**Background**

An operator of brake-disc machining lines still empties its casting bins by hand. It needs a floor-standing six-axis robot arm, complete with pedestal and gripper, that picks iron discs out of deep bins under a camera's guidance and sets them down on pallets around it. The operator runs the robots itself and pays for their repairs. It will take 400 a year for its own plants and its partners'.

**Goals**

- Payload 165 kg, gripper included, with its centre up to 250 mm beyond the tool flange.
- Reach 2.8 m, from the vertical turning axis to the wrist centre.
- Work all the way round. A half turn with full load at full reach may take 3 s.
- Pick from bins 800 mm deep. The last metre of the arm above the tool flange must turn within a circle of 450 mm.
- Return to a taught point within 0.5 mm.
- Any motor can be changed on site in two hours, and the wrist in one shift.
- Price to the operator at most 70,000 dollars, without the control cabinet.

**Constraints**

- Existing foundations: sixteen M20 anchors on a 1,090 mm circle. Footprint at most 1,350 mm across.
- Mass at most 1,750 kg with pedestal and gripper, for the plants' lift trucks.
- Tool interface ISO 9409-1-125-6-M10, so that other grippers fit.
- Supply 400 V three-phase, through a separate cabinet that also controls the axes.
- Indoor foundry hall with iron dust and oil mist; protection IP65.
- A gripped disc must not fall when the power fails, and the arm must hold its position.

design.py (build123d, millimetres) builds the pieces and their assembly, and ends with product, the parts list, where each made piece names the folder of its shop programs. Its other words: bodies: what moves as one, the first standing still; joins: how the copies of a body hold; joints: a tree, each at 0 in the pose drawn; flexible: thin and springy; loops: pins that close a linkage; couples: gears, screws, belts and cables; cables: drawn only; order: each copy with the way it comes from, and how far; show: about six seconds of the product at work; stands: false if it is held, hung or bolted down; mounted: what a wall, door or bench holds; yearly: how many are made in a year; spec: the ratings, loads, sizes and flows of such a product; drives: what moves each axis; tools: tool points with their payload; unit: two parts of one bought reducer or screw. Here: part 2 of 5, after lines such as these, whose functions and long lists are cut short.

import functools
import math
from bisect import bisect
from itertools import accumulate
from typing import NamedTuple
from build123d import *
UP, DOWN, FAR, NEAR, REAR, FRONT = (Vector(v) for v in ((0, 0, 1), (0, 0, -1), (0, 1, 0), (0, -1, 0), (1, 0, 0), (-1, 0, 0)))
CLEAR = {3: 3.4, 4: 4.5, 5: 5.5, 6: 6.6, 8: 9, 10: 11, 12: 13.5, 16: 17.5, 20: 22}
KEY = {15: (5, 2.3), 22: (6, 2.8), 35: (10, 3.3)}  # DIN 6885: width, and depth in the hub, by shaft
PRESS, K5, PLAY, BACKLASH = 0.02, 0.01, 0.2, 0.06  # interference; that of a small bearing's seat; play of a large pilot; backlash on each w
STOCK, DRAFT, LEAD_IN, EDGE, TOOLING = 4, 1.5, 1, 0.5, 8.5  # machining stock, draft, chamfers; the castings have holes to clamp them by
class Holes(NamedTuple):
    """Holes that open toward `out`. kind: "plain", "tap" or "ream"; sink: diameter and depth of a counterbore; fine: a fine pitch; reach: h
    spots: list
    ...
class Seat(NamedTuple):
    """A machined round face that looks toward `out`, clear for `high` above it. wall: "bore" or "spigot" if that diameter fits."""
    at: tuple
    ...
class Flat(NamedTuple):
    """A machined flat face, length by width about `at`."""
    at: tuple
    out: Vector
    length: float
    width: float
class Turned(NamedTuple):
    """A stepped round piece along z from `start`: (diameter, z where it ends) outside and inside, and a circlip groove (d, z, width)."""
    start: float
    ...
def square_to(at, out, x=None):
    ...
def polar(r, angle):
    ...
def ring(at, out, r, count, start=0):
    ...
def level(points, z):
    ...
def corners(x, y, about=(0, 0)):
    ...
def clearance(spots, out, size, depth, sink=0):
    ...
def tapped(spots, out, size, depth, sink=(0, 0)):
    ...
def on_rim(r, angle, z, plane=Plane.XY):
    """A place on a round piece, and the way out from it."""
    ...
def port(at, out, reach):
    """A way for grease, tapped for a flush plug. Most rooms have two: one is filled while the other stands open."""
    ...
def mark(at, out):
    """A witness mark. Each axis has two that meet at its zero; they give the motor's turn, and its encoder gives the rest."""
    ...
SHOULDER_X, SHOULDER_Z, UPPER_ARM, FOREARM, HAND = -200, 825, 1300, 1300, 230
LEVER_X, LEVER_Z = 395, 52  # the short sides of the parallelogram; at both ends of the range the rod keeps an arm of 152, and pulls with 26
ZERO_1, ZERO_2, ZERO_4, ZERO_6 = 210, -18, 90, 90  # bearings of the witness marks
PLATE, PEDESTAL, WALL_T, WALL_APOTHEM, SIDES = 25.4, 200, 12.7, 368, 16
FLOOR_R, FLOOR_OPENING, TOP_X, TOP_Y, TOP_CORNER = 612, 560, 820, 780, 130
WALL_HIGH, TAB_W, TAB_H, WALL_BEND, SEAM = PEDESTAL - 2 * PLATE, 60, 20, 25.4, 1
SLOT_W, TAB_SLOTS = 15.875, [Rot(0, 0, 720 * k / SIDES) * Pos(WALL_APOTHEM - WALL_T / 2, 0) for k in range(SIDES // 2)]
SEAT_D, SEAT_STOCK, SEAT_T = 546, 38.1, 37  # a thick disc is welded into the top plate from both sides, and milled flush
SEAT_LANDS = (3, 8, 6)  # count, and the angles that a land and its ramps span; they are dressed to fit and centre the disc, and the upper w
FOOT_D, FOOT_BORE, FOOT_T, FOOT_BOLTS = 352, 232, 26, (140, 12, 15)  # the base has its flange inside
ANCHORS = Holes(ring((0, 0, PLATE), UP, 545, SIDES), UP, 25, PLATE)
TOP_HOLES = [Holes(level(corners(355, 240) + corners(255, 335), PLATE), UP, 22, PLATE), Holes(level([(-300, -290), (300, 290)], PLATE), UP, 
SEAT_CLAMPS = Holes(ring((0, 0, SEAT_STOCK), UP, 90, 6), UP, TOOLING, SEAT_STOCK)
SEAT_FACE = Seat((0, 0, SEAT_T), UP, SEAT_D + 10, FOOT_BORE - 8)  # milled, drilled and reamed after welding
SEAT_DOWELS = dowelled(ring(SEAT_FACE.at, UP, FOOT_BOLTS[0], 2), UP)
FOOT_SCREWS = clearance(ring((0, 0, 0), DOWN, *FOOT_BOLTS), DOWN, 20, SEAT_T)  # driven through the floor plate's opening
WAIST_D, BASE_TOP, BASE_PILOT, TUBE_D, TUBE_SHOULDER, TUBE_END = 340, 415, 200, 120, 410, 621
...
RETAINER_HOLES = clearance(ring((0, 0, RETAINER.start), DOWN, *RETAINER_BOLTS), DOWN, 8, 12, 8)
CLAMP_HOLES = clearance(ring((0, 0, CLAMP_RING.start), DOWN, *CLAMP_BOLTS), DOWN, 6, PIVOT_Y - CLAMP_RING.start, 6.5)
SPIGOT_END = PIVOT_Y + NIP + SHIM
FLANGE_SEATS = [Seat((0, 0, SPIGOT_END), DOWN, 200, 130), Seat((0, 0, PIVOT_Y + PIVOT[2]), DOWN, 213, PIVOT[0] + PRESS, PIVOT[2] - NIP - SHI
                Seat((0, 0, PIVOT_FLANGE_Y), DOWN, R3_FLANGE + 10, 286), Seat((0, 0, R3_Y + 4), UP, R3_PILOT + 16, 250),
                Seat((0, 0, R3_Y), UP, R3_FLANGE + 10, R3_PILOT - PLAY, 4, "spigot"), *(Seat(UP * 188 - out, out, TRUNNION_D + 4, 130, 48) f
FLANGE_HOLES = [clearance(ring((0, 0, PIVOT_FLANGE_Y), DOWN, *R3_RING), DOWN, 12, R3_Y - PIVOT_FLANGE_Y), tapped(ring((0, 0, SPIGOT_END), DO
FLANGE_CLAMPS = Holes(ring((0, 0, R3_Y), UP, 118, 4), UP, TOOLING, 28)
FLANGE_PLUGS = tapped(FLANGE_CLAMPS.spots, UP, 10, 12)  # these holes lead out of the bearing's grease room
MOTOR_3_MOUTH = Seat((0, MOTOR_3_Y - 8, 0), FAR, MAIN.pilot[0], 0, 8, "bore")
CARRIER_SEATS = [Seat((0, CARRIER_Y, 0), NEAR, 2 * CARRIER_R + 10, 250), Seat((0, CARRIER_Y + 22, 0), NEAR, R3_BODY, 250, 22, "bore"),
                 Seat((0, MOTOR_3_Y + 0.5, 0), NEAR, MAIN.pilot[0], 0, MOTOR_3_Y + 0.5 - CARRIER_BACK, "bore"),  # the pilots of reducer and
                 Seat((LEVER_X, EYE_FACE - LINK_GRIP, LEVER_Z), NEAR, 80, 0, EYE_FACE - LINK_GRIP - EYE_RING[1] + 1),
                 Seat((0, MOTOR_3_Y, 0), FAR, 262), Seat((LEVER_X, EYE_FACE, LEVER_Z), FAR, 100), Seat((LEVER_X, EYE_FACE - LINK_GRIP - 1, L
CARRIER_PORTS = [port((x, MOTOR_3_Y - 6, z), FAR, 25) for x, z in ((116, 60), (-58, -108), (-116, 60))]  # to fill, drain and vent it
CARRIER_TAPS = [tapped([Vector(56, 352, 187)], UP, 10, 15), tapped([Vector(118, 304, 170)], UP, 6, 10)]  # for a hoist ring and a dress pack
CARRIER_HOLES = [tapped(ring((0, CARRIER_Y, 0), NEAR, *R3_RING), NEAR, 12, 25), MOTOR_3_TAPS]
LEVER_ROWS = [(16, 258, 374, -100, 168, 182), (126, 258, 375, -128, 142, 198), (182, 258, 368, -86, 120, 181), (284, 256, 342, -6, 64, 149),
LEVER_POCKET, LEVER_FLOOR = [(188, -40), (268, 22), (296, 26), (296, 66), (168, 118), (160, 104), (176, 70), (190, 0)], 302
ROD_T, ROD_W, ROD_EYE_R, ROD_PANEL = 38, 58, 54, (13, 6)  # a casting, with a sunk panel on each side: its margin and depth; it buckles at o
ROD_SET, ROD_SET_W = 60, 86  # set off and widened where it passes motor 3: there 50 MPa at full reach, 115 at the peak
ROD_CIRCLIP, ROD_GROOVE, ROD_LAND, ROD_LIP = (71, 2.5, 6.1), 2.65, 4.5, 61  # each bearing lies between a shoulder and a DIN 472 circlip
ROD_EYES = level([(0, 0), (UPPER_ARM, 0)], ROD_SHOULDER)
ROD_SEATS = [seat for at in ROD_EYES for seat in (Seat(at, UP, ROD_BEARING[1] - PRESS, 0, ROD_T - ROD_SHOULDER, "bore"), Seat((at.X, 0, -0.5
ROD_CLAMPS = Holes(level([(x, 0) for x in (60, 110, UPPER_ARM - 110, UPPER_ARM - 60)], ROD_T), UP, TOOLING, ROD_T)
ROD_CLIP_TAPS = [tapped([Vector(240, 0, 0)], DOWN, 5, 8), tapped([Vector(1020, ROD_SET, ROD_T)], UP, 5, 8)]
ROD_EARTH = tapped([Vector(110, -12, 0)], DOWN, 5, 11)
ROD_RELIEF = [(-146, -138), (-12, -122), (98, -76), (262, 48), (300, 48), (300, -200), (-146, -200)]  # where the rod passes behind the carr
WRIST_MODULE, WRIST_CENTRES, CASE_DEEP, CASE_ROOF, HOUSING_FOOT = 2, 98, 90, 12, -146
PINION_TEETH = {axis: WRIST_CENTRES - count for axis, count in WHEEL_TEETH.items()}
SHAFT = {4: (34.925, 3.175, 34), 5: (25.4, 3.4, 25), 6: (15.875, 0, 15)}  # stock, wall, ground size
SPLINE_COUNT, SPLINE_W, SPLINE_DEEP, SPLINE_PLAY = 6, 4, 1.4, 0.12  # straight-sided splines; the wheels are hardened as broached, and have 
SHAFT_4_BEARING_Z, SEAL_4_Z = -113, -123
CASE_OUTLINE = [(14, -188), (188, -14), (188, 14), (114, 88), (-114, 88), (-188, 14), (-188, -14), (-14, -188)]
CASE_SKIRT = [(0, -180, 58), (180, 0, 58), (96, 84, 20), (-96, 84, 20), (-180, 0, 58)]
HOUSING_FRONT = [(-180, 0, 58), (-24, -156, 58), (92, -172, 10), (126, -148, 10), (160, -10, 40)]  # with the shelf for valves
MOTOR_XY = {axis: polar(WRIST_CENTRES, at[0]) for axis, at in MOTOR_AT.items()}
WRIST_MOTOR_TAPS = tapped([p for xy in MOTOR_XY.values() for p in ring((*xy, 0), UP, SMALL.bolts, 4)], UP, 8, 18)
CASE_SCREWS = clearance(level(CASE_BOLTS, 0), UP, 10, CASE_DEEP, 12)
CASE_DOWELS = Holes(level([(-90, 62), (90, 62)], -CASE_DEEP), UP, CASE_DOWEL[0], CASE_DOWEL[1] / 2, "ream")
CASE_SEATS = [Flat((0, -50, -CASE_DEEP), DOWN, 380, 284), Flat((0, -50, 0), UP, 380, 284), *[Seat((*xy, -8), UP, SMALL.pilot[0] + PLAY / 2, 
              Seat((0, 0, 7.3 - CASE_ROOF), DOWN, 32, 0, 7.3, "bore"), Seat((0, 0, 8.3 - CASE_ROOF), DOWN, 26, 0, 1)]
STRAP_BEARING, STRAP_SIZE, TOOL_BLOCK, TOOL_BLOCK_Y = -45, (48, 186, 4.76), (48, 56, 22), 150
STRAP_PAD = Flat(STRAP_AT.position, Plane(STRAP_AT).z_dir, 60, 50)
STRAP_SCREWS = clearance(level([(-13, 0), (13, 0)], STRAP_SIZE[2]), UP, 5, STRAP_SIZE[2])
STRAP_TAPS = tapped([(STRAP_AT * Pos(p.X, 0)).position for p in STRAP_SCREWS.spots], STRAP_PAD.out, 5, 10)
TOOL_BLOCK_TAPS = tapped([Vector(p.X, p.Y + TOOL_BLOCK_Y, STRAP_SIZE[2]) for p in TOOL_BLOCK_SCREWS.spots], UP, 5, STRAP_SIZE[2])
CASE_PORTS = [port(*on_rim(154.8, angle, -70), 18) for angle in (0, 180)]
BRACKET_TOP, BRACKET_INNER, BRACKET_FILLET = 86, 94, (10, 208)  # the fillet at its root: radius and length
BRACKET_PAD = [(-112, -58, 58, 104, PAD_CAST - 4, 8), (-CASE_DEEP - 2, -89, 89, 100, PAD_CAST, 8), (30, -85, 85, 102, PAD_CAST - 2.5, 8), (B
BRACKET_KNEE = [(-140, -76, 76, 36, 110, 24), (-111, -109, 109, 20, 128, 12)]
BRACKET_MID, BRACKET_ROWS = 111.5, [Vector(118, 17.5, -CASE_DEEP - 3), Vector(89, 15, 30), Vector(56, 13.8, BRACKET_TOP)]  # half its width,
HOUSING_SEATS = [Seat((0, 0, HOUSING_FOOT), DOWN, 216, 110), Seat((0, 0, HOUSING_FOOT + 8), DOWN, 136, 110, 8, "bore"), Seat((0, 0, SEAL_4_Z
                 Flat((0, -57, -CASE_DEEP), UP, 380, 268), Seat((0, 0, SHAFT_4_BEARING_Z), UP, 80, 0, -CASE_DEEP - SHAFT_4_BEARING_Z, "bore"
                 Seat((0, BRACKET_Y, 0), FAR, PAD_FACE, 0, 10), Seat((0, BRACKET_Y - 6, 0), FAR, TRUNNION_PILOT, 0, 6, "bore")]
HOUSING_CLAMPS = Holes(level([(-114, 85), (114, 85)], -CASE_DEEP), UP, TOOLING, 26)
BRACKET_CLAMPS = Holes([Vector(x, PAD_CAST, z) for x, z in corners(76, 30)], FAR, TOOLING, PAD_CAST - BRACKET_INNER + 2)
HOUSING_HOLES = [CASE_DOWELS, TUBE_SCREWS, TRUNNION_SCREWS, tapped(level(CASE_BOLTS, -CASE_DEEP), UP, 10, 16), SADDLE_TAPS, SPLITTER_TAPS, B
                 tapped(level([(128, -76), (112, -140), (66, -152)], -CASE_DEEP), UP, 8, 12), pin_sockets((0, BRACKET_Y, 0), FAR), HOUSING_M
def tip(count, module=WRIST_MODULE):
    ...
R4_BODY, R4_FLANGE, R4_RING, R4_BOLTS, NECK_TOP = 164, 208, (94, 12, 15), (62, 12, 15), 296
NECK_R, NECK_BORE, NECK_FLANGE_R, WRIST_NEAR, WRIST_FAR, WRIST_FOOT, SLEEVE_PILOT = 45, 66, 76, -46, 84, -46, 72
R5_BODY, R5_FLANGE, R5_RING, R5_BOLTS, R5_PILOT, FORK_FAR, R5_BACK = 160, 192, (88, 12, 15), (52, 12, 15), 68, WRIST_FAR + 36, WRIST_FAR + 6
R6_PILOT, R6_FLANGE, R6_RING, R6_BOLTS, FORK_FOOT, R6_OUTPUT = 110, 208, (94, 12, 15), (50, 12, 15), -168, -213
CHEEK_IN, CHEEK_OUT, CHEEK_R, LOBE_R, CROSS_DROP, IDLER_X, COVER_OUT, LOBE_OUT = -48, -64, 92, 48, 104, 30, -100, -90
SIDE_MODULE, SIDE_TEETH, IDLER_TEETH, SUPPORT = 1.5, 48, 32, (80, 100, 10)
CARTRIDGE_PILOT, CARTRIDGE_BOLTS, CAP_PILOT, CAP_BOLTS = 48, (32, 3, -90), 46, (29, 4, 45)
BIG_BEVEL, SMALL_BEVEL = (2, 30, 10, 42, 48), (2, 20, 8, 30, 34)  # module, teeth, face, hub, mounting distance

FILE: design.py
WRIST_SEATS = [Seat((0, 0, NECK_TOP), UP, 2 * NECK_FLANGE_R + 10), Seat((0, 0, NECK_TOP - 40), UP, SLEEVE_PILOT, 0, 40, "bore"),
               Seat((0, 0, WRIST_FOOT), DOWN, 76), Seat((0, 0, -30), DOWN, CAP_PILOT, 0, -30 - WRIST_FOOT, "bore"),
               Seat((0, WRIST_FAR, 0), FAR, 146), Seat((0, WRIST_FAR - 10, 0), FAR, R5_PILOT, 0, 10, "bore"),
               Seat((0, WRIST_NEAR, 0), NEAR, 96), Seat((0, -20, 0), NEAR, CARTRIDGE_PILOT, 0, -20 - WRIST_NEAR, "bore")]
NECK_UNDER = Seat((0, 0, NECK_TOP - 20), DOWN, 2 * NECK_FLANGE_R + 10, 104)
NECK_SCREWS = clearance(ring(NECK_UNDER.at, DOWN, *R4_BOLTS), DOWN, 10, 20)
NECK_STEPS = [(49, NECK_TOP - 24, 3), (49, 212, 4), (NECK_R - 2, 202, 6), (NECK_R - 2, 122, 5), (54, 116, 3), (54, 100, 3), (NECK_R, 92, 6)]  # a short waist between two shoulders
R5_TAPS = tapped(ring((0, WRIST_FAR, 0), FAR, *R5_BOLTS), FAR, 10, 19)
WRIST_HOLES = [NECK_SCREWS, R5_TAPS, tapped(ring((0, WRIST_NEAR, 0), NEAR, *CARTRIDGE_BOLTS), NEAR, 6, 9),
               tapped(ring((0, 0, WRIST_FOOT), DOWN, *CAP_BOLTS), DOWN, 5, 8)]
WRIST_PORTS = [port(*on_rim(NECK_R, angle, 0), 14) for angle in (0, 180)]
WRIST_MARKS = [mark(*on_rim(NECK_FLANGE_R, ZERO_4, NECK_TOP - 5)), mark((0, WRIST_FAR - 5, 68), UP)]
NECK_SLEEVE = Turned(BIG_BEVEL[4], [(60, NECK_TOP - 40), (SLEEVE_PILOT - 0.04, NECK_TOP + 4)], [(47, BIG_BEVEL[4] + 12), (41, NECK_TOP - 12), (47, NECK_TOP + 4)])
FOOT_CAP = Turned(WRIST_FOOT - 6, [(70, WRIST_FOOT), (CAP_PILOT - 0.03, -SMALL_BEVEL[4])], [(0, -45), (27, -43), (32, -SMALL_BEVEL[4])])
FOOT_CAP_HOLES = clearance(ring((0, 0, FOOT_CAP.start), DOWN, *CAP_BOLTS), DOWN, 5, 6)
CROSS_BEARING = (SHAFT[6][2], 42, 13)  # 6302
CARTRIDGE = Turned(SMALL_BEVEL[4], [(CARTRIDGE_PILOT - 0.03, -WRIST_NEAR), (SUPPORT[0] + K5, -CHEEK_OUT)],
                   [(CROSS_BEARING[1], SMALL_BEVEL[4] + CROSS_BEARING[2]), (36, -CHEEK_OUT - CROSS_BEARING[2]), (CROSS_BEARING[1], -CHEEK_OUT)])
CARTRIDGE_HOLES = clearance(ring((0, 0, CARTRIDGE.end), UP, *CARTRIDGE_BOLTS), UP, 6, CARTRIDGE.end + WRIST_NEAR, 7)
CROSS_SHAFT = Turned(15, [(SHAFT[6][2] + K5, 82)], groove=(14.3, 79, 1.1))
SIDE_GEAR = Turned(-CHEEK_OUT, [(23, 67), (tip(SIDE_TEETH, SIDE_MODULE), 79)], [(SHAFT[6][2], 79)])
IDLER = Turned(67, [(tip(IDLER_TEETH, SIDE_MODULE), 79)], [(24, 69), (28 - K5, 79)])
SIDE_KEY, BEVEL_PIN_AT = (5, 12, 73), 28  # key: width, length, middle; its square ends bear, and the circlip shuts it in its open seat
KEY_SEAT_ENDS = (SIDE_KEY[2] - SIDE_KEY[1] / 2 - PLAY, CROSS_SHAFT.end)
CARTRIDGE_ROOM = SUPPORT[0] + 1
CARTRIDGE_BOSS = CARTRIDGE_ROOM / 2 + 6
COVER_ROOM, POCKET_FLOOR, COVER_DOWEL = 3, -84, (6, 16)  # room round the cover's lobe and round the gears in it
FORK_SEATS = [Seat((0, CHEEK_OUT, 0), NEAR, 2 * CHEEK_R + 8), Flat((0, CHEEK_OUT, -95), NEAR, 160, 110), Seat((0, CHEEK_OUT + 12, 0), NEAR, SUPPORT[1], 0, 12, "bore"),
              Seat((0, CHEEK_OUT, -CROSS_DROP), NEAR, 2 * (LOBE_R + COVER_ROOM), 0, 44),  # the foot is scalloped under the cover's lobe
              Seat((0, WRIST_NEAR, -CROSS_DROP), NEAR, CARTRIDGE_ROOM, 0, WRIST_NEAR - CHEEK_OUT), Seat((0, -12, -CROSS_DROP), NEAR, CARTRIDGE_PILOT, 0, -12 - WRIST_NEAR, "bore"),
              Seat((0, FORK_FAR, 0), FAR, R5_FLANGE + 10, 130), Seat((0, WRIST_FAR + 3, 0), FAR, R5_BODY + PLAY / 2, 130, FORK_FAR - WRIST_FAR - 3, "bore"),
              Seat((0, 0, FORK_FOOT), DOWN, R6_FLANGE + 16), Seat((0, 0, FORK_FOOT + 12), DOWN, R6_PILOT + PLAY / 2, 0, 12, "bore")]
FORK_HOLES = [tapped(ring((0, FORK_FAR, 0), FAR, *R5_RING), FAR, 8, 18), tapped(ring((0, 0, FORK_FOOT), DOWN, *R6_RING), DOWN, 8, 17),
              tapped(ring((0, WRIST_NEAR, -CROSS_DROP), NEAR, *CARTRIDGE_BOLTS), NEAR, 6, 9), Holes([Vector(IDLER_X, CHEEK_OUT, -CROSS_DROP / 2)], NEAR, 12 - PRESS, 18, "ream")]  # reamed under size, to grip the idler's pin
FORK_PORTS = [port(*on_rim(35.5, angle, -CROSS_DROP), 14) for angle in (0, 180)]
FORK_MARK = mark((0, WRIST_FAR + 11, R5_FLANGE / 2 + 1), UP)
FORK_LEG = [(FORK_FOOT + 8, -58, 58, 64, 86, 6), (-136, -52, 52, 64, 86, 6), (-96, -54, 54, 76, 110, 6), (-76, -58, 58, 78, 112, 6), (-68, -60, 60, 90, 112, 6)]  # it leans out from the foot to the drum
FORK_CLIP_TAP = tapped([Vector(0, 104, -118)], FAR, 5, 8)
PAD_BEARING = 224
NECK_CLIP_TAP = tapped([on_rim(NECK_R + 4, PAD_BEARING, 152)[0]], Vector(*polar(1, PAD_BEARING), 0), 5, 8)
REDUCER_COVER = Turned(R5_BACK - 6, [(R5_FLANGE, R5_BACK + 2), (160, R5_BACK + 12)], [(R5_BODY + 0.1, R5_BACK + 0.5), (148, R5_BACK + 6), (0, R5_BACK + 12)])
REDUCER_COVER_HOLES = clearance(ring((0, 0, R5_BACK + 2), UP, *R5_RING), UP, 8, 8)

# ---- Tool flange, ISO 9409-1-125-6-M10, and gripper; z = 0 is the flange's face
TOOL_BOLTS, TOOL_RECESS, TOOL_DOWEL = (62.5, 6, 30), 80, [(62.5, 0)]
TOOL_FLANGE = Turned(0, [(160, HAND + R6_OUTPUT), (60 - 0.03, HAND + R6_OUTPUT + 4)], [(TOOL_RECESS, 6), (0, HAND + R6_OUTPUT + 4)])
TOOL_FLANGE_SCREWS = clearance(ring((0, 0, 0), DOWN, *R6_BOLTS), DOWN, 8, HAND + R6_OUTPUT, 9)
TOOL_FLANGE_HOLES = [TOOL_FLANGE_SCREWS, tapped(ring((0, 0, 0), DOWN, *TOOL_BOLTS), DOWN, 10, HAND + R6_OUTPUT), Holes(level(TOOL_DOWEL, 0), DOWN, 10, 10, "ream")]
TOOL_MARK = mark(*on_rim(80, ZERO_6, HAND + R6_OUTPUT - 5))
CENTRING_RING = Turned(-6, [(TOOL_RECESS + 0.04, 0), (TOOL_RECESS - 0.03, 5)], [(63.5, 5)])
GRIP_ANGLE, GRIP_AT, GRIP_W, GRIP_L, MAGNET_H, TONGUE = 35, (-90, 0, -80), 96, 120, 110, 18
GRIP = Pos(*GRIP_AT) * Rot(0, GRIP_ANGLE, 0)
GRIP_BOLTS = corners(44, 16)
GRIP_SEAT = Seat((0, 0, -6), UP, TOOL_RECESS, 0, 6, "bore")


# ---- Features that many pieces share
def outline(points, plane=Plane.XY, radius=0):
    """A closed sketch through points; a third number rounds that corner."""
    with BuildSketch() as sketch:
        with BuildLine():
            Polyline([p[:2] for p in points], close=True)
        make_face()
        for p in points:
            if r := p[2] if len(p) > 2 else radius:
                fillet(sketch.vertices().sort_by_distance((*p[:2], 0))[0], r)
    return plane * sketch.sketch


def round_body(points, plane=Plane.XY):
    """A half section of (radius, height) turned about the plane's normal."""
    with BuildPart() as part:
        revolve(outline(points, Plane.XZ), axis=Axis.Z)
    return plane * part.part


def boss(at, out, d, high, taper=DRAFT, foot=0):
    """A round boss whose top lies at `at`; it widens toward its foot."""
    return round_body([(0, 0), (d / 2, 0, foot), (d / 2 + high * math.tan(math.radians(taper)), -high), (0, -high)], square_to(at, out))


def pad(at, out, length, width, radius, high, taper=DRAFT):
    """A rounded rectangular boss whose top lies at `at`; it widens toward its foot."""
    grow, top = high * math.tan(math.radians(taper)), square_to(at, out)
    with BuildPart() as part:
        with BuildSketch(top):
            RectangleRounded(length, width, radius)
        with BuildSketch(top.offset(-high)):
            RectangleRounded(length + 2 * grow, width + 2 * grow, radius + grow)
        loft()
    return part.part


def side_plane(y):
    """Sketches on it read as (x, z); its normal points to -y."""
    return Plane.XZ.offset(-y)


def slab(points, y0, y1, radius=0, edge=0):
    """An outline in (x, z), from y0 to y1, with its edges rounded."""
    with BuildPart() as part:
        extrude(outline(points, side_plane(y1), radius), amount=y1 - y0, dir=NEAR)
        if edge:
            fillet([e for f in part.faces().filter_by(Axis.Y) for e in f.edges()], edge)
    return part.part


def hole_cutters(holes):
    r, core, (sink, sunk) = holes.d / 2, holes.core / 2, holes.sink
    mouth = [(0, 0.5), (sink / 2, 0.5), (sink / 2, -sunk)] if sink else [(0, 0.5)]
    thread = [(r, -holes.depth), (core, -holes.depth)] if holes.kind == "tap" else []
    bore = [(0, -sunk)] if holes.kind == "face" else [(r, -sunk if sink else 0.5), *thread, (core, -holes.drilled), (0, -holes.drilled - 0.6 * core)]
    cutter = round_body(mouth + bore)
    return [square_to(p, holes.out) * cutter for p in holes.spots]


def seat_cutter(seat):
    face = square_to(seat.at, seat.out)
    if isinstance(seat, Flat):
        return face * Box(seat.length, seat.width, 2 * STOCK, align=(Align.CENTER, Align.CENTER, Align.MIN), mode=Mode.PRIVATE)
    a, b, h = seat.inner / 2, seat.outer / 2, seat.high
    inner = [(a - LEAD_IN, h), (a, h - LEAD_IN)] if seat.wall == "spigot" else [(a, h)]
    outer = [(b, h - LEAD_IN), (b + LEAD_IN, h)] if seat.wall == "bore" else [(b, h)]
    return round_body([*inner, (a, 0), (b, 0), *outer], face)


def drill(*patterns):
    if patterns:
        add([cutter for holes in patterns for cutter in hole_cutters(holes)], mode=Mode.SUBTRACT)


def machine(*seats):
    add([seat_cutter(seat) for seat in seats], mode=Mode.SUBTRACT)


def contour(start, steps, side):
    """(radius, z) along the steps, with each proud corner chamfered; side is 1 outside and -1 inside."""
    points, z, beyond = [], start, -side * 1e9
    sizes = [beyond, *(d / 2 for d, _ in steps), beyond]
    for k, (d, end) in enumerate(steps):
        r = d / 2
        c = min(EDGE, (end - z) / 2.5)
        before, after = (d > 0 and side * (r - n) > 2 * c for n in (sizes[k], sizes[k + 2]))
        points += ([(r - side * c, z), (r, z + c)] if before else [(r, z)]) + ([(r, end - c), (r - side * c, end)] if after else [(r, end)])
        z = end
    return points


def turn(piece):
    inside = contour(piece.start, piece.inside or [(0, piece.end)], -1)
    axis = [k for k, p in enumerate(inside) if p[0] == 0]
    revolve(outline(contour(piece.start, piece.outside, 1) + [p for k, p in enumerate(inside) if k not in axis[1:-1]][::-1], Plane.XZ), axis=Axis.Z)
    if piece.groove:
        d, z, width = piece.groove
        add(round_body([(d / 2, z), (d, z), (d, z + width), (d / 2, z + width)]), mode=Mode.SUBTRACT)


def flank(module, count, backlash):
    """(radius, half the tooth's angle) from root to tip of an involute of 20 degrees."""
    pitch = module * count / 2
    base, root = pitch * math.cos(math.radians(20)), pitch - 1.25 * module
    involute = lambda r: math.tan(a := math.acos(min(base / r, 1))) - a
    return [(r, (math.pi * module / 2 - backlash) / (2 * pitch) + involute(pitch) - involute(r)) for r in (root + 2.25 * module * k / 4 for k in range(5))]


def cut_teeth(module, count, low, high):
    """Spur teeth, with a tooth on +x."""
    side = [polar(r, 180 / count - math.degrees(a)) for r, a in flank(module, count, BACKLASH * module)]
    with BuildSketch(Plane.XY.offset(low - 0.2)) as gap:
        with BuildLine():
            other = [(x, -y) for x, y in side]
            Spline(side)
            Polyline(side[-1], (side[-1][0] + module, side[-1][1]), (side[-1][0] + module, other[-1][1]), other[-1])
            Spline(other)
            Line(other[0], side[0])
        make_face()
    extrude([Rot(0, 0, 360 * (k + 0.5) / count) * gap.sketch.face() for k in range(count)], amount=high - low + 0.4, dir=UP, mode=Mode.SUBTRACT)


def cut_spline(d, low, high):
    """Grooves in a shaft d across; their round ends lie about low and high."""
    with BuildSketch(square_to((d / 2 - SPLINE_DEEP, 0, (low + high) / 2), REAR, UP)) as groove:
        SlotCenterToCenter(high - low, SPLINE_W)
    for k in range(SPLINE_COUNT):
        extrude(Rot(0, 0, 360 * k / SPLINE_COUNT) * groove.sketch, amount=SPLINE_DEEP + 0.1, mode=Mode.SUBTRACT)


def hub_spline(d, crests=SPLINE_PLAY):
    with BuildSketch() as broach:
        Circle((d + crests) / 2)
        with PolarLocations(d / 2, SPLINE_COUNT):
            Rectangle(2 * SPLINE_DEEP, SPLINE_W - SPLINE_PLAY, mode=Mode.SUBTRACT)
    return broach.sketch


def broach_spline(d, low, high, crests=SPLINE_PLAY):
    extrude(Pos(0, 0, low) * hub_spline(d, crests), amount=high - low, dir=UP, mode=Mode.SUBTRACT)


def cut_keyway(bore, low, high):
    width, deep = KEY[bore]
    with Locations((0, 0, low)):
        Box(bore / 2 + deep, width, high - low, align=(Align.MIN, Align.CENTER, Align.MIN), mode=Mode.SUBTRACT)


def radial(z, outside, inside, size, kind, angles):
    """Holes across a hub or shaft, from one diameter in to another."""
    return [Holes([Vector(*polar(outside / 2, a), z)], Vector(*polar(1, a), 0), size, (outside - inside) / 2, kind) for a in angles]


def section(x, y0, y1, z0, z1, n, mid):
    """A full, rounded outline across x; both halves lean in from the parting at mid."""
    y, half, edges = (y0 + y1) / 2, (y1 - y0) / 2, []
    for high in (z1 - mid, z0 - mid):
        lean = math.tan(math.radians(DRAFT)) * abs(high)
        turns = [k * math.pi / 400 for k in range(401)]
        rise = [abs(math.sin(t)) ** (2 / n) if 0 < k < 400 else 0 for k, t in enumerate(turns)]
        fine = [Vector(x, y + (half - lean * r) * math.copysign(abs(math.cos(t)) ** (2 / n), math.cos(t)), mid + high * r) for t, r in zip(turns, rise)]
        run = [0, *accumulate((b - a).length for a, b in zip(fine, fine[1:]))]
        spots = [(bisect(run, s := run[-1] * k / 12) - 1, s) for k in range(1, 12)]
        points = [fine[0], *(fine[i] + (fine[i + 1] - fine[i]) * ((s - run[i]) / (run[i + 1] - run[i])) for i, s in spots), fine[-1]]
        ways = [Vector(0, -lean, way * high).normalized() * (run[-1] / 12) for way in (1, -1)]
        edges.append(Edge.make_spline(points, ways, parameters=list(range(13)), scale=False))
    return Wire(edges)


def beam(rows, mid, wall=(0, 0), x0=None, x1=None, count=16):
    """A smooth solid along x through rows of (x, y0, y1, z0, z1, fullness); with walls in y and z, the room inside it."""
    rates = [[(v - u) / (b[0] - a[0]) for u, v in zip(a, b)] for a, b in zip(rows, rows[1:])]
    slopes = [rates[0], *([2 * p * q / (p + q) if p * q > 0 else 0 for p, q in zip(a, b)] for a, b in zip(rates, rates[1:])), rates[-1]]
    x0, x1, wires = x0 or rows[0][0], x1 or rows[-1][0], []
    for x in (x0 + (x1 - x0) * i / count for i in range(count + 1)):
        k = min(bisect([row[0] for row in rows], x), len(rows) - 1) - 1
        h = rows[k + 1][0] - rows[k][0]
        t = (x - rows[k][0]) / h
        _, y0, y1, z0, z1, n = ((1 + 2 * t) * (1 - t) ** 2 * a + t * (1 - t) ** 2 * h * p + t * t * (3 - 2 * t) * b + t * t * (t - 1) * h * q for a, b, p, q in zip(rows[k], rows[k + 1], slopes[k], slopes[k + 1]))
        wires.append(section(x, y0 + wall[0], y1 - wall[0], z0 + wall[1], z1 - wall[1], n, mid))
    return Solid.make_loft(wires)


def drafted(points, parting, low, high, plane=Plane.XY, radius=0, taper=DRAFT):
    """An outline that is widest at the parting and leans in toward both ends."""
    with BuildPart() as part:
        for end in (low, high):
            if end != parting:
                extrude(outline(points, plane.offset(parting), radius), amount=abs(end - parting), dir=plane.z_dir * math.copysign(1, end - parting), taper=taper)
    return part.part


# ---- Pedestal
def floor_plate_outline():
    with BuildSketch() as flat:
        RegularPolygon(FLOOR_R, SIDES, rotation=180 / SIDES)
        Circle(FLOOR_OPENING / 2, mode=Mode.SUBTRACT)  # the torch reaches the inner seams through it
    return flat.sketch


def make_floor_plate():
    with BuildPart() as plate:
        extrude(floor_plate_outline(), amount=PLATE)
        drill(ANCHORS)
    return plate.part


def make_pedestal_wall():
    """A quarter of the sixteen-sided ring, with two tabs for the top plate's slots."""
    step = 360 / SIDES
    bends = [step * (k - 0.5) for k in range(4)]
    lines = [[(Rot(0, 0, -step) * Pos(r, SEAM / 2)).position, *(Vector(*polar(r / math.cos(math.radians(step / 2)), a)) for a in bends), (Rot(0, 0, 3 * step) * Pos(r, -SEAM / 2)).position]
             for r in (WALL_APOTHEM, WALL_APOTHEM - WALL_T)]
    points = [[(p.X, p.Y, r if 0 < k < 5 else 0) for k, p in enumerate(line)] for line, r in zip(lines, (WALL_BEND + WALL_T, WALL_BEND))]
    with BuildPart() as wall:
        extrude(outline(points[0] + points[1][::-1]), amount=WALL_HIGH, dir=UP)
        with Locations((0, 0, WALL_HIGH)), PolarLocations(WALL_APOTHEM - WALL_T / 2, 2, angular_range=4 * step):
            Box(WALL_T, TAB_W, TAB_H, align=(Align.CENTER, Align.CENTER, Align.MIN))
    return wall.part


def top_plate_outline():
    with BuildSketch() as flat:
        Rectangle(TOP_X, TOP_Y)
        chamfer(flat.vertices(), TOP_CORNER)
        Circle(SEAT_D / 2, mode=Mode.SUBTRACT)
    return flat.sketch


def make_top_plate():
    with BuildPart() as plate:
        extrude(top_plate_outline(), amount=PLATE)
        with BuildSketch(), Locations(*TAB_SLOTS):
            SlotCenterToCenter(TAB_W, SLOT_W, rotation=90)  # plug welds
        extrude(amount=PLATE, mode=Mode.SUBTRACT)
        drill(*TOP_HOLES)
    return plate.part


def seat_plate_outline():
    (count, land, ramp), r = SEAT_LANDS, SEAT_D / 2
    with BuildSketch() as flat:
        with BuildLine():
            for first in range(0, 360, 360 // count):
                crest = CenterArc((0, 0), r, first, land)
                root = CenterArc((0, 0), r - SEAM, first + land + ramp, 360 / count - land - 2 * ramp)
                Line(crest @ 1, root @ 0)
                Line(root @ 1, polar(r, first + 360 / count))
        make_face()
    return flat.sketch


def make_seat_plate():
    with BuildPart() as plate:
        extrude(seat_plate_outline(), amount=SEAT_STOCK)
        machine(SEAT_FACE)
        drill(SEAT_CLAMPS, FOOT_SCREWS, SEAT_DOWELS)
    return plate.part


# ---- Base
@functools.cache
def base_casting():
    foot, waist, low, top = FOOT_D / 2, WAIST_D / 2, PEDESTAL - STOCK, BASE_TOP + STOCK
    with BuildPart() as base:
        add(round_body([(waist - 13, PEDESTAL + FOOT_T, 5), (FOOT_BORE / 2, PEDESTAL + FOOT_T, 5), (FOOT_BORE / 2, low), (foot, low),
                        (waist, top, 3), (105, top), (104, top + 5), (91, top + 5), (89, 408, 3), (69, 408), (68, TUBE_SHOULDER + STOCK), (56, TUBE_SHOULDER + STOCK), (56, 385),
                        (104, 385), (112, 376), (waist - 16, 376, 12)]))
        add(pad((SOCKET_PAD, 0, SOCKET_Z), REAR, 150, 76, 10, 36, 4) - boss((0, 0, top), UP, WAIST_D - 16, 200, 0))
        for socket, at in SOCKET_AT.items():
            add(boss(at + REAR, REAR, socket.rear + 2, 60, 0), mode=Mode.SUBTRACT)
    return base.part


def make_base():
    with BuildPart() as base:
        add(base_casting())
        machine(*BASE_SEATS)
        drill(BASE_CLAMPS, FOOT_TAPS, *BASE_HOLES)
    return base.part


def make_tube_cap():
    d, thick = TUBE_CAP
    with BuildPart() as cap:
        with BuildSketch():
            Circle(d / 2)
            for socket, at in TRUNK_AT.items():
                with Locations(at):
                    Circle(socket.cable / 2, mode=Mode.SUBTRACT)
                    Rectangle(d, 1, align=(Align.MIN, Align.CENTER), mode=Mode.SUBTRACT)  # the slit closes in the bore
        extrude(amount=thick)
    return cap.part


# ---- Turret
def arch(y, inset, spread=0):
    """The motor guard's section; its right leg spreads toward the mouth."""
    r, x = GUARD_R - inset + spread / 2, SHOULDER_X + spread / 2
    with BuildSketch(side_plane(y)) as sketch:
        with BuildLine():
            top = RadiusArc((x - r, SHOULDER_Z + 6), (x + r, SHOULDER_Z + 6), r + 0.1)
            Polyline(top @ 0, (x - r - 7, DECK_TOP - 1 - bool(inset)), (x + r + 7, DECK_TOP - 1 - bool(inset)), top @ 1)
        make_face()
    return sketch.sketch

def motor_guard():
    back = R2_Y - 1.5
    with BuildPart() as guard:
        loft([arch(back + 12, 0), arch(GUARD_MOUTH, 0), arch(GUARD_FOOT - 30, 0, 52)], ruled=True)
        loft([arch(-110, GUARD_WALL), arch(GUARD_MOUTH, GUARD_WALL), arch(GUARD_FOOT - 30, GUARD_WALL, 52)], ruled=True, mode=Mode.SUBTRACT)
        side = outline([(back, 600), (back, 1030), (GUARD_MOUTH, 1030), (GUARD_MOUTH - 4, 880, 120), (GUARD_FOOT + 24, 640), (GUARD_FOOT + 24, 600)], Plane.YZ.offset(-450))
        extrude(side, amount=550, dir=REAR, mode=Mode.INTERSECT)
        add([boss(SHOULDER + FAR * (MOTOR_2_Y - STOCK), NEAR, 250, 10), boss(SHOULDER + FAR * (R2_Y + STOCK), FAR, R2_D + 4, 8)])
        add(pad(Vector(GUARD_PAD) + UP * STOCK, UP, 130, 84, 8, 20, 3))
        add([boss(SHOULDER + FAR * -40, FAR, 106, 100, 0), boss(SHOULDER + FAR * (R2_Y - 8), NEAR, R2_PILOT - 2 * STOCK, 14, 0, 3)], mode=Mode.SUBTRACT)
    return guard.part


def stack(rows, ruled=False):
    """A solid through level, rounded sections of (z, x0, x1, y0, y1, corner)."""
    with BuildPart() as part:
        for z, x0, x1, y0, y1, corner in rows:
            with BuildSketch(Plane.XY.offset(z)), Locations(((x0 + x1) / 2, (y0 + y1) / 2)):
                RectangleRounded(x1 - x0, y1 - y0, corner)
        loft(ruled=ruled)
    return part.part


def tie_rod_lug():
    """The tall lug flares into the cheek on the deck's far side, which ends in a finger."""
    eye = Vector(LUG_X, LUG_Y, LUG_Z)
    with BuildPart() as lug:
        add(stack(LUG_ROWS))
        add(round_body([(0, 0), (LUG_R, 0, 13), (LUG_R, LUG_T, 13), (0, LUG_T)], square_to(eye, FAR)))
        add(pad(eye + (4, LUG_T / 2, LUG_R + 2), UP, 18, LUG_T - 16, 3, 12))
        add(slab([(-16, 590, 16), (110, 590, 16), (110, 728, 16), (-10, 728, 24)], LUG_Y + 1, LUG_Y + LUG_T, edge=12))
        add(slab(FINGER, LUG_Y, LUG_Y + FINGER_T, 6, 4))
        add(boss(CHEEK_BOSS, UP, 60, 36, 5, 2))
        loft([outline(points, side_plane(y)) for y, points in LUG_POCKET.items()], mode=Mode.SUBTRACT)
        add(slab(CHEEK_POCKET, LUG_Y + 28, LUG_Y + LUG_T + 30, 14, 10), mode=Mode.SUBTRACT)
        add(boss(eye + (-24, -28, -228), NEAR, 20, 56, foot=4))
        add(boss(eye + NEAR, NEAR, LINK_PIN_D - 2 * STOCK, LUG_T + 2, 0), mode=Mode.SUBTRACT)
    return lug.part


def deck_hump():
    """The deck swells toward the lug."""
    with BuildPart() as hump:
        for y, left, right, high in HUMP:
            with BuildSketch(side_plane(y)):
                with BuildLine():
                    crown = Spline((left - 10, DECK_TOP - 4), ((left + right) / 2 + 4, DECK_TOP - 2 + high), (right + 10, DECK_TOP - 4), tangents=[(1, 0)] * 3)
                    Polyline(crown @ 0, (left - 10, DECK_TOP - 8), (right + 10, DECK_TOP - 8), crown @ 1)
                make_face()
        loft()
    return hump.part


def lug_box(inset=0):
    """The box, or with an inset the room in it."""
    (left, right), far = LUG_BOX, LUG_Y + LUG_T - 4 - inset
    plan = [(left + inset, 150), (right - inset, 0), (right - inset, far), (left + inset, far)]
    round_reducer = round_body([(0, BASE_TOP), (236 + inset, BASE_TOP), (234 + inset, RIB_FOOT), (212 + 2 * inset, RIB_FOOT + inset), (212 + 2 * inset, DECK_TOP), (0, DECK_TOP)])
    return drafted(plan, DECK_UNDER, LUG_BOX_FOOT + inset, DECK_UNDER, radius=12) - round_reducer


def ear_pad(seat):
    return boss(seat.at + seat.out * STOCK, seat.out, EAR_PAD, STOCK + EAR_PROUD + 1)


def balancer_fork():
    with BuildPart() as fork:
        for near, far in EAR_FACES:
            add(slab([(FORK_X - FORK_R - 24, 640, 6), (FORK_X + FORK_R + 2, 640, 6), (FORK_X + FORK_R, FORK_Z + FORK_R, FORK_R - 1), (FORK_X - FORK_R, FORK_Z + FORK_R, FORK_R - 1), (FORK_X - FORK_R - 2, 672, 24)], near + EAR_PROUD, far - EAR_PROUD, edge=5))
        add([ear_pad(seat) for seat in FORK_PADS])
        add(pad((FORK_X, sum(EAR_FACES[1]) / 2, FORK_Z + FORK_R + 2), UP, 18, 16, 4, 8))
        add(pad((368, 190, 650), UP, 166, 156, 14, 27, 6))
    return fork.part


def deck_rib(reach):
    """Deepest at the reducer's ring, and tapering toward the deck's rim."""
    web = pad(((reach + 210) / 2, 0, RIB_FOOT), DOWN, reach - 210, RIB_T, 6, DECK_UNDER - RIB_FOOT)
    return web & slab([(200, DECK_UNDER), (200, RIB_FOOT), (250, RIB_FOOT, 60), (reach + 4, SKIRT - 10), (reach + 4, DECK_UNDER)], -RIB_T, RIB_T)


@functools.cache
def turret_casting():
    r, ring_r = DECK_R, R1_CASE / 2
    with BuildPart() as turret:
        add(round_body([(64, DECK_UNDER), (ring_r - 6, DECK_UNDER, 6), (ring_r - 4, R1_SEAT - STOCK), (220, R1_SEAT - STOCK), (224, DECK_UNDER, 8), (r - 20, DECK_UNDER, 6), (r - 18, SKIRT), (r - 1, SKIRT),
                        (r, DECK_UNDER), (r - 1, DECK_TOP, 20), (93, DECK_TOP, 4), (90, DECK_COLLAR, 2), (64, DECK_COLLAR)]))
        notch = pad((r - 11, 0, NOTCH_FOOT), DOWN, 11, 36, 3, SKIRT - NOTCH_FOOT + 1, 3)  # the notched rim
        with PolarLocations(0, NOTCHES, 180 / NOTCHES):
            add(notch)
        add([Rot(0, 0, bearing) * deck_rib(reach) for bearing, reach in RIBS.items()])
        add(boss((*MOTOR_1[:2], 528), DOWN, 132, DECK_UNDER - 527))
        feet = [(270, -236), (462, -236), (462, 274), (270, 274)], [(-128, 330), (208, 300), (208, LUG_Y + 13), (-128, LUG_Y + 13)], [(-396, -334), (-236, -334), (-236, -70), (-396, -70)]
        add([drafted(foot, DECK_UNDER, DECK_UNDER - 6, DECK_TOP, radius=14) for foot in feet])
        add([boss((*MOTOR_1[:2], MOTOR_1[2] + STOCK), UP, 236, 10, 6), *(boss(at, UP, 40, 8, 8) for at in GREASE_PLUGS.spots)])
        add([Pos(x, y) * Rot(0, 0, bearing) * pad((0, 0, DECK_TOP + high), UP, length, width, 3, high + 1, 5) for x, y, length, width, high, bearing in DECK_RIDGES])
        add([pad((x, OUTBOARD_Y, STAND_Z + STOCK), UP, 96, 42, 8, 16, 3) for x in STAND_FEET])
        add([boss(stop.spots[0], stop.out, BUFFER_SEAT, 60, 3) & boss((0, 0, DECK_TOP - 8), DOWN, 2 * DECK_R - 30, 100, 0) for stop in STOPS])  # the buffers' seats
        add([pad(SIDE_BOSS, UP, 68, 48, 23, SIDE_BOSS_HIGH), pad((-392, -40, 640), UP, 46, 90, 6, 38)])
        add([motor_guard(), tie_rod_lug(), balancer_fork()])
        add(deck_hump())
        add(lug_box())
        add(lug_box(LUG_BOX_WALL), mode=Mode.SUBTRACT)
        add([boss((*at, LUG_BOX_FOOT + LUG_BOX_WALL + 1), UP, LUG_BOX_WINDOW, LUG_BOX_WALL + 2) for at in LUG_BOX_WINDOWS], mode=Mode.SUBTRACT)
        add(round_body([(0, 490), (ring_r - 4, 490), (ring_r - 6, DECK_UNDER - 6), (0, DECK_UNDER - 6)]), mode=Mode.SUBTRACT)
        add(boss(MOTOR_1_TAPS.spots[1] + DOWN * 37, DOWN, 30, 12, 8))  # keeps the screw's hole out of the gear room
        add(boss((*MOTOR_1[:2], 541), DOWN, 98, 100, 2), mode=Mode.SUBTRACT)
        add(boss((0, 0, DECK_UNDER - 1), DOWN, 130, 320), mode=Mode.SUBTRACT)
    return turret.part


def make_turret():
    with BuildPart() as turret:
        add(turret_casting())
        machine(*TURRET_SEATS, *REDUCER_2_SEATS, *STAND_PADS, *FORK_PADS, MOTOR_2_MOUTH)
        drill(TURRET_CLAMPS, LUG_FACE, R2_CASE_TAPS, *TURRET_HOLES)
    return turret.part


def stand_outline(stock=0):
    front, rear, foot = STAND_FEET[0] - SHOULDER_X - 48, STAND_FEET[1] - SHOULDER_X + 48, STAND_FOOT - stock
    return outline([(front, foot), (rear, foot), (rear, -130, 30), (74, 98, 92), (-116, 98, 92), (front, -130, 200)])


def make_bearing_stand():
    with BuildPart() as stand:
        extrude(stand_outline(), amount=STAND_T, dir=UP)
        machine(STAND_SEAT)
        drill(STAND_CLAMPS, *STAND_HOLES)
    return stand.part


@functools.cache
def box_casting():
    top, inset = BOX_H + STOCK, BOX_H * math.tan(math.radians(DRAFT))
    with BuildPart() as box:
        add(pad((0, 0, top), UP, BOX_W - 2 * inset, BOX_L - 2 * inset, 6, top + STOCK))
        add(pad((0, -BOX_L / 2 - 22, 16), UP, 140, 60, 8, 16 + STOCK, 3))  # shelf and saddle for the harness
        add(boss((0, -BOX_L / 2 + 6, 12), FAR, 100, 50, 0) & pad((0, -BOX_L / 2, 80), UP, 200, 44, 8, 68, 3))
        for low, high in LID_Y:
            room = pad((0, (low + high) / 2, 10), DOWN, BOX_W - 2 * (BOX_WALL + 2 * inset), high - low - 2 * (BOX_WALL + inset - 3), 8, top - 9)
            posts = [boss((x, y, top + 2), UP, 14, top) for x, y in LID_HOLES[0] + LID_HOLES[1]]
            add(room.cut(*posts), mode=Mode.SUBTRACT)
        add(slab(corners(28, 42, (0, 102)), BOX_SPLIT - 18, BOX_SPLIT + 18, 10), mode=Mode.SUBTRACT)  # window for the leads
        add(boss(EARTH_AT, UP, 14, 13, 5))
        for x, y in BOARD_HOLES:
            add(boss((x, y + BOARD_AT[1], BOARD_AT[2]), UP, 10, 9, 5))
    return box.part


def make_junction_box():
    with BuildPart() as box:
        add(box_casting())
        machine(*BOX_SEATS)
        drill(*BOX_HOLES)
    return box.part


def make_box_lid(k):
    low, high = LID_Y[k]
    with BuildPart() as lid:
        with BuildSketch():
            with Locations((0, (low + high) / 2)):
                RectangleRounded(BOX_W - 8, high - low, 6)
            with Locations(*LID_HOLES[k]):
                Circle(CLEAR[5] / 2, mode=Mode.SUBTRACT)
        extrude(amount=LID_T)
    return lid.part


def make_large_lid():
    return make_box_lid(0)


def make_small_lid():
    return make_box_lid(1)


def make_lid_gasket():
    with BuildPart() as gasket:
        with BuildSketch():
            RectangleRounded(*GASKET_SIZE, 6)
            for y, length in GASKET_WINDOWS:
                with Locations((0, y)):
                    RectangleRounded(GASKET_SIZE[0] - 2 * GASKET_WEB, length, 6, mode=Mode.SUBTRACT)
            with Locations(*LID_HOLES[0], *LID_HOLES[1]):
                Circle(SPACER[1] / 2, mode=Mode.SUBTRACT)
        extrude(amount=GASKET_T)
    return gasket.part


def make_battery_board():
    with BuildPart() as board:
        with BuildSketch():
            Rectangle(BOARD_W, BOARD_L)
            with Locations(*BOARD_HOLES):
                Circle(1.6, mode=Mode.SUBTRACT)
            with Locations(*[(-k * HOLDER_PEG[0], y + k * HOLDER_PEG[1]) for y in CELL_Y for k in (-1, 1)]):
                Circle(HOLDER_PEG[2] / 2, mode=Mode.SUBTRACT)
        extrude(amount=BOARD_T)
    return board.part


# ---- Upper arm
def crank_ear(root=118):
    half = (CRANK_APEX - root) * math.tan(math.radians(CRANK_FLANK))
    return Rot(0, 0, CRANK_BEARING) * outline([(root, -half), (CRANK_APEX, 0, CRANK_EAR), (root, half)])


def stop_heel():
    """A low ramp under the barrel's far end; its flank meets the front buffer."""
    flank, tip = Rot(0, 0, HEEL_BEARING) * Pos(CRANK_APEX, 0) * Rot(0, 0, CRANK_FLANK) * Pos(-STRIKE_AT, 0), BUFFER[0] / 2
    return flank * outline([(-36, 0), (tip, 0, 4), (tip, 26, 20), (-2, 84), (-22, 50)])


@functools.cache
def arm_skin():
    low, peak = HUB_Y - STOCK, HEAD_R * math.sqrt(2)
    side = [(peak - HEAD_SIDE, HEAD_SIDE, 160), (-HEAD_SIDE, HEAD_SIDE, 120)]
    dishes = [round_body([(0, z), (DISH_R, z, 12), (DISH_R + 50, z + rise), (0, z + rise)], HEAD_PLANE) for z, rise in ((NECK_FAR, 50), (HEAD_NEAR, -30))]  # they clear the elbow's flange and the forearm
    recess = boss((UPPER_ARM, 0, HEAD_SEAT - STOCK), UP, RETAINER_D + 14, 60, 4)
    with BuildPart() as arm:
        add(round_body([(0, HUB_Y + 2), (56, HUB_Y + 2, 4), (58, low - 5), (84, low - 5), (85, low), (HUB_R - 6, low), (HUB_R, 104, 22), (BARREL_R + 1, 126, 14), (BARREL_R + 1, ARM_PARTING), (BARREL_R - 1, BARREL_TOP + STOCK), (0, BARREL_TOP + STOCK)]))
        add(drafted([(peak, 0, HEAD_R), *side, *((x, -y, r) for x, y, r in side[::-1])], ARM_PARTING, HEAD_NEAR, NECK_FAR, HEAD_PLANE))
        add(Pos(UPPER_ARM, 0) * slab([(-44, HEAD_NEAR - 4), (70, HEAD_RIM, 80), (200, HEAD_RIM), (200, HEAD_NEAR - 4)], -200, 200), mode=Mode.SUBTRACT)  # the eye thins toward its crown
        add(recess, mode=Mode.SUBTRACT)
        add(round_body([(0, HEAD_SEAT - STOCK), (RETAINER_D / 2 - 2, HEAD_SEAT - STOCK), (HEAD_R - 6, HEAD_RIM + 1), (0, HEAD_RIM + 1)], HEAD_PLANE))
        add(boss((UPPER_ARM, 0, HEAD_FAR), UP, V_RINGS[1] + 20, HEAD_FAR - NECK_FAR + 1))
        add(beam(ARM_ROWS, ARM_PARTING) - dishes - recess)
        add(drafted([(120, 20), (300, 50), (146, 160, 20), (96, 150, 10), (90, 90)], ARM_PARTING, 128, 238))
        add(boss((140, 142, 116), DOWN, 64, 56))
        add(boss((140, 142, 96), DOWN, 36, 22))
        for near, far in EAR_FACES:  # the balancer's ears
            extrude(Pos(0, 0, near + EAR_PROUD) * crank_ear(), amount=far - near - 2 * EAR_PROUD, dir=UP)
        add([ear_pad(seat) for seat in CRANK_PADS])
        add([boss(holes.spots[0], holes.out, 26, 6, 30) for holes in HEAD_PORTS])
        extrude(Pos(0, 0, BUFFER_Y - BUFFER[0] / 2) * stop_heel(), amount=BARREL_TOP - 1 - BUFFER_Y + BUFFER[0] / 2, dir=UP)
        add(boss(GATE_PAD, UP, 56, 10, 10))  # the sprue stands here
        add(pad((860, -80, 296), UP, 380, 36, 16, 68, 8))  # a spine carries the depth on past the carrier's lever
        add(Rot(0, 0, ZERO_2) * pad((HUB_R + 2, 0, HUB_Y + 22), REAR, 26, 38, 3, 10, 5))  # for the witness mark
        x, y, length, width = UPPER_WINDOW
        add(pad((x, y, WINDOW_RIM), DOWN, length + 48, width + 44, 22, 16, 8))
        add(boss(TROUGH_TAPS.spots[1], DOWN, 22, 16, 8))  # level with the window's rim, for the trough
        add(pad((607, -34, 114), DOWN, 8, 170, 3, 16, 10))  # rib, and the pads for a dress pack
        add(pad((572, 24, 86), DOWN, 46, 56, 6, 46, 3))
        add(pad((640, 60, 108), DOWN, 430, 16, 7, ARM_PARTING - 108, 3))
        for x, y, z, d in ARM_BOSSES:
            add(boss((x, y, z), DOWN, d, ARM_PARTING - z, 2))
    return arm.part


@functools.cache
def arm_casting():
    with BuildPart() as arm:
        add(arm_skin())
        add(beam(ARM_ROWS, ARM_PARTING, ARM_WALL, 70, ARM_ROOM_END), mode=Mode.SUBTRACT)
        add(boss((0, 0, HUB_FLOOR), DOWN, 2 * BARREL_BORE, 180, 0, 4), mode=Mode.SUBTRACT)
        add(boss((UPPER_ARM, 0, 130), DOWN, HEAD_BORE, 90, 0), mode=Mode.SUBTRACT)
        for (x, y, length, width), flare in ((LOWER_WINDOW, 20), (UPPER_WINDOW, 0)):
            add(pad((x, y, 150), UP, length, width, 12, 40, flare), mode=Mode.SUBTRACT)
    return arm.part


def make_upper_arm():
    with BuildPart() as arm:
        add(arm_casting())
        machine(*ARM_SEATS, *CRANK_PADS)
        drill(ARM_CLAMPS, *ARM_HOLES)
    return arm.part


@functools.cache
def hub_cover_casting():
    low, top, bore, journal = BARREL_TOP - STOCK, BARREL_TOP + COVER_T, JOURNAL_BORE / 2, OUTBOARD[0] / 2 + STOCK
    with BuildPart() as cover:
        add(round_body([(bore, low - 2, 4), (115, low - 2, 4), (117, low - 6), (COVER_PILOT / 2 + 3, low - 6), (COVER_PILOT / 2 + STOCK, low), (BARREL_R, low), (BARREL_R - 1, top), (124, top, 6),
                        (56, JOURNAL_Y - 1, 3), (48, JOURNAL_Y + STOCK), (journal + 1, JOURNAL_Y + STOCK), (journal, JOURNAL_END + STOCK), (bore, JOURNAL_END + STOCK)]))
    return cover.part


def make_hub_cover():  # it carries the outboard bearing's journal
    with BuildPart() as cover:
        add(hub_cover_casting())
        machine(*JOURNAL_SEATS)
        drill(JOURNAL_CLAMPS, JOURNAL_HOLES)
    return cover.part


# ---- Elbow
@functools.cache
def carrier_casting():
    near, back, axis = CARRIER_Y - STOCK, MOTOR_3_Y - 6, square_to((0, 0, 0), FAR)
    x, z = LEVER_X, LEVER_Z
    with BuildPart() as carrier:
        loft([outline([(y0, low, 10), (y1, low, 10), (y1, far_top, 8), (y0, near_top, 14)], Plane.YZ.offset(at)) for at, y0, y1, low, near_top, far_top in LEVER_ROWS], ruled=True)
        add(Pos(268, 0, 22) * Rot(0, -58, 0) * pad((0, near - 2, 0), NEAR, 104, 10, 4.5, 22, 4))
        add(round_body([(0, near), (CARRIER_R - 1.5, near), (CARRIER_R, CARRIER_PARTING), (CARRIER_R - 2, back, 6), (0, back)], axis))
        add(pad((0, MOTOR_3_Y + STOCK, 0), FAR, MAIN.side + 4, MAIN.side + 4, 20, 11, 3))
        for bearing, span in DRUM_PADS:
            band = outline([(170, near), (CARRIER_R + 2, near), (CARRIER_R + 3, CARRIER_PARTING), (170, CARRIER_PARTING + 8)], Plane.XZ)
            revolve(axis * (Rot(0, 0, bearing) * band), Axis.Y, span)
        add(boss((x, EYE_FACE + STOCK, z), FAR, 80, EYE_FACE + STOCK - CARRIER_PARTING))  # it holds the rod behind the drum
        add(round_body([(0, EYE_RING[1]), (EYE_RING[0] / 2, EYE_RING[1], 2), (EYE_RING[0] / 2 + 0.5, EYE_NEAR), (EYE_R, EYE_NEAR, 4), (EYE_R, EYE_FAR, 6), (0, EYE_FAR)], square_to((x, 0, z), FAR)))
        add([boss(holes.spots[0], UP, 2 * holes.d + 2, 20, 5) for holes in CARRIER_TAPS])
        add(round_body([(0, near - 1), (R3_BODY / 2 - STOCK, near - 1), (R3_BODY / 2 - STOCK, CARRIER_Y + 15), (R3_BODY / 2 + 3, CARRIER_Y + 20), (158, CARRIER_Y + 44), (160, CARRIER_BACK, 8), (53, CARRIER_BACK), (53, 400), (0, 400)], axis), mode=Mode.SUBTRACT)
        add(drafted(LEVER_POCKET, -back, -LEVER_FLOOR, -back, Plane.XZ, 6, 3), mode=Mode.SUBTRACT)
        add(drafted(ROD_RELIEF, -EYE_FACE, -400, -EYE_FACE, Plane.XZ, taper=-3), mode=Mode.SUBTRACT)
        add(boss((x, 400, z), FAR, LINK_PIN_D - 2 * STOCK, 140, 0), mode=Mode.SUBTRACT)
        add(boss((x, EYE_FACE - LINK_GRIP - STOCK, z), FAR, 70, 70, 1.5), mode=Mode.SUBTRACT)
    return carrier.part


def make_elbow_carrier():
    with BuildPart() as carrier:
        add(carrier_casting())
        machine(*CARRIER_SEATS, MOTOR_3_MOUTH)
        drill(*CARRIER_HOLES, *CARRIER_PORTS, *CARRIER_TAPS)
    return carrier.part


@functools.cache
def pivot_flange_casting():
    rim, face, low, top = R3_FLANGE / 2, PIVOT_Y + PIVOT[2] - STOCK, PIVOT_FLANGE_Y - STOCK, R3_Y + STOCK
    with BuildPart() as flange:
        add(round_body([(73, SPIGOT_END - STOCK), (92, SPIGOT_END - STOCK), (93.5, face, 3), (103, face), (106, low + 1.5, 2), (128, low + 1.5, 2), (131, face), (146, face), (147, low),
                        (rim - 0.7, low), (rim, top), (140, top), (139, R3_Y + 4 + STOCK), (129, R3_Y + 4 + STOCK), (127, R3_Y, 3), (74.5, R3_Y)]))
    return flange.part


def make_pivot_flange():
    with BuildPart() as flange:
        add(pivot_flange_casting())
        machine(*FLANGE_SEATS)
        drill(FLANGE_CLAMPS, FLANGE_PLUGS, *FLANGE_HOLES)
    return flange.part


def shim(bore, outside, holes):
    with BuildPart() as ring_:
        with BuildSketch():
            Circle(outside / 2)
            Circle(bore / 2, mode=Mode.SUBTRACT)
            with Locations(*[(p.X, p.Y) for p in holes.spots]):
                Circle(holes.d / 2, mode=Mode.SUBTRACT)
        extrude(amount=SHIM)
    return ring_.part


def make_cup_shim():
    return shim(PIVOT[1] + 2, RETAINER_D, RETAINER_HOLES)

def make_cone_shim():
    return shim(TRUNNION_D + 4, PIVOT[0] - 1, CLAMP_HOLES)


def rod_edges(inset=0):
    """The inner and the outer edge of the bow."""
    half, bowed = ROD_W / 2 - inset, ROD_SET_W / 2 - inset
    return [[(start, side * half, 600), (crest, ROD_SET + side * bowed, 300), (fall, ROD_SET + side * bowed, 225 + 75 * side), (end, side * half, 60)]
            for side, (start, crest, fall, end) in ((-1, (620, 850, 980, 1140)), (1, (520, 820, 1010, 1170)))]


def rod_outline(inset):
    r, half, (inner, outer) = ROD_EYE_R - inset, ROD_W / 2 - inset, rod_edges(inset)
    eye = [(96, half, 120), (18, r, r - 2), (-r, r, r - 2), (-r, -r, r - 2), (18, -r, r - 2), (96, -half, 120)]
    return outline([*eye, *inner, *((UPPER_ARM - x, -y, radius) for x, y, radius in eye), *outer[::-1]])


def rod_panel(inset, first=280, last=980):
    low, high = (edge[:2] for edge in rod_edges(inset))
    return outline([(first + inset, low[0][1], 12), *low, (last - inset, low[1][1], 20), (last - inset, high[1][1], 20), *high[::-1], (first + inset, high[0][1], 12)])


@functools.cache
def rod_casting():
    (margin, deep), lip = ROD_PANEL, ROD_LIP / 2 - STOCK
    with BuildPart() as rod:
        loft([Pos(0, 0, z) * rod_outline(inset) for z, inset in ((0, 4), (3, 1), (ROD_T / 2, 0), (ROD_T - 3, 1), (ROD_T, 4))], ruled=True)
        for z, out in ((0, -1), (ROD_T, 1)):
            loft([Pos(0, 0, z + out) * rod_panel(margin), Pos(0, 0, z - out * deep) * rod_panel(margin + 3)], mode=Mode.SUBTRACT)
        add([round_body([(0, -1), (lip + 1, -1), (lip, ROD_T / 2), (lip + 1, ROD_T + 1), (0, ROD_T + 1)], Plane.XY.shift_origin((at.X, 0, 0))) for at in ROD_EYES], mode=Mode.SUBTRACT)
    return rod.part


def make_tie_rod():
    with BuildPart() as rod:
        add(rod_casting())
        machine(*ROD_SEATS, *(Seat(at + UP * ROD_RING, UP, ROD_CIRCLIP[0], 0, ROD_GROOVE) for at in ROD_EYES))
        drill(ROD_CLAMPS, ROD_EARTH, *ROD_CLIP_TAPS)
    return rod.part


# ---- Forearm
@functools.cache
def housing_casting():
    top, under, foot = -CASE_DEEP + STOCK, -112, HOUSING_FOOT - STOCK
    (cove, wide), root = BRACKET_FILLET, Plane.YZ.shift_origin((0, BRACKET_INNER, -CASE_DEEP - 2))
    with BuildPart() as housing:
        add(drafted([*HOUSING_FRONT, (124, 130, 10), (-124, 130, 10), (-128, 52, 30)], -CASE_DEEP - 2, under, -CASE_DEEP - 2))
        add(drafted([*HOUSING_FRONT, (138, 76, 4), (-124, 76, 4), (-128, 52, 30)], -CASE_DEEP - 2, -CASE_DEEP - 2, top))
        add(round_body([(0, under + 1), (122, under + 1), (104, foot + 10, 10), (102, foot), (0, foot)]))
        for row in BRACKET_ROWS:
            with BuildSketch(Plane.XY.offset(row.Z)):
                with Locations((0, BRACKET_MID)):
                    RectangleRounded(2 * row.X, 2 * row.Y, 8)
        loft(ruled=True)
        add([stack(rows, ruled=True) for rows in (BRACKET_PAD, BRACKET_KNEE)])
        extrude(outline([(-cove - 2, -0.5), (0, 0, cove), (1, cove + 2), (cove, -1)], root), amount=wide / 2, both=True)
        add(round_body([(0, top + 1), (36, top + 1), (33, SHAFT_4_BEARING_Z), (32, SEAL_4_Z - STOCK), (44, SEAL_4_Z - STOCK), (46, -116, 2), (62, -116, 5), (64, foot - 1), (0, foot - 1)]), mode=Mode.SUBTRACT)
    return housing.part


def make_forearm_housing():
    with BuildPart() as housing:
        add(housing_casting())
        machine(*HOUSING_SEATS)
        drill(HOUSING_CLAMPS, BRACKET_CLAMPS, *HOUSING_HOLES)
    return housing.part


@functools.cache
def case_casting():
    low, roof = -CASE_DEEP - STOCK, -CASE_ROOF
    with BuildPart() as case:
        add(drafted(CASE_OUTLINE, roof, roof - 6, STOCK, radius=10))
        add(drafted(CASE_SKIRT, roof, low, roof, taper=1.2))
        add(Pos(STRAP_PAD.at.X, STRAP_PAD.at.Y) * Rot(0, 0, STRAP_BEARING) * drafted(corners(STOCK, STRAP_SIZE[0] / 2 + 1), roof, roof - 6, STOCK, radius=2))
        add(boss((0, 0, roof), UP, 136, CASE_DEEP, 1.2), mode=Mode.SUBTRACT)
        for axis, xy in MOTOR_XY.items():
            add(boss((*xy, roof), DOWN, SMALL.pilot[0] - 2 * STOCK, CASE_ROOF + 2 * STOCK), mode=Mode.SUBTRACT)
            add(boss((*xy, roof), UP, tip(PINION_TEETH[axis]) + 5, CASE_DEEP, 1.2), mode=Mode.SUBTRACT)
    return case.part


def make_gear_case():
    with BuildPart() as case:
        add(case_casting())
        machine(*CASE_SEATS, STRAP_PAD)
        drill(CASE_SCREWS, CASE_DOWELS._replace(out=DOWN), WRIST_MOTOR_TAPS, STRAP_TAPS, *CASE_PORTS)
    return case.part


def strap_outline():
    wide, long, _ = STRAP_SIZE
    return outline(corners(wide / 2, long / 2, (0, long / 2 - 9)), radius=4)


def make_block_strap():
    with BuildPart() as strap:
        extrude(strap_outline(), amount=STRAP_SIZE[2], dir=UP)
        drill(STRAP_SCREWS, TOOL_BLOCK_TAPS)
    return strap.part
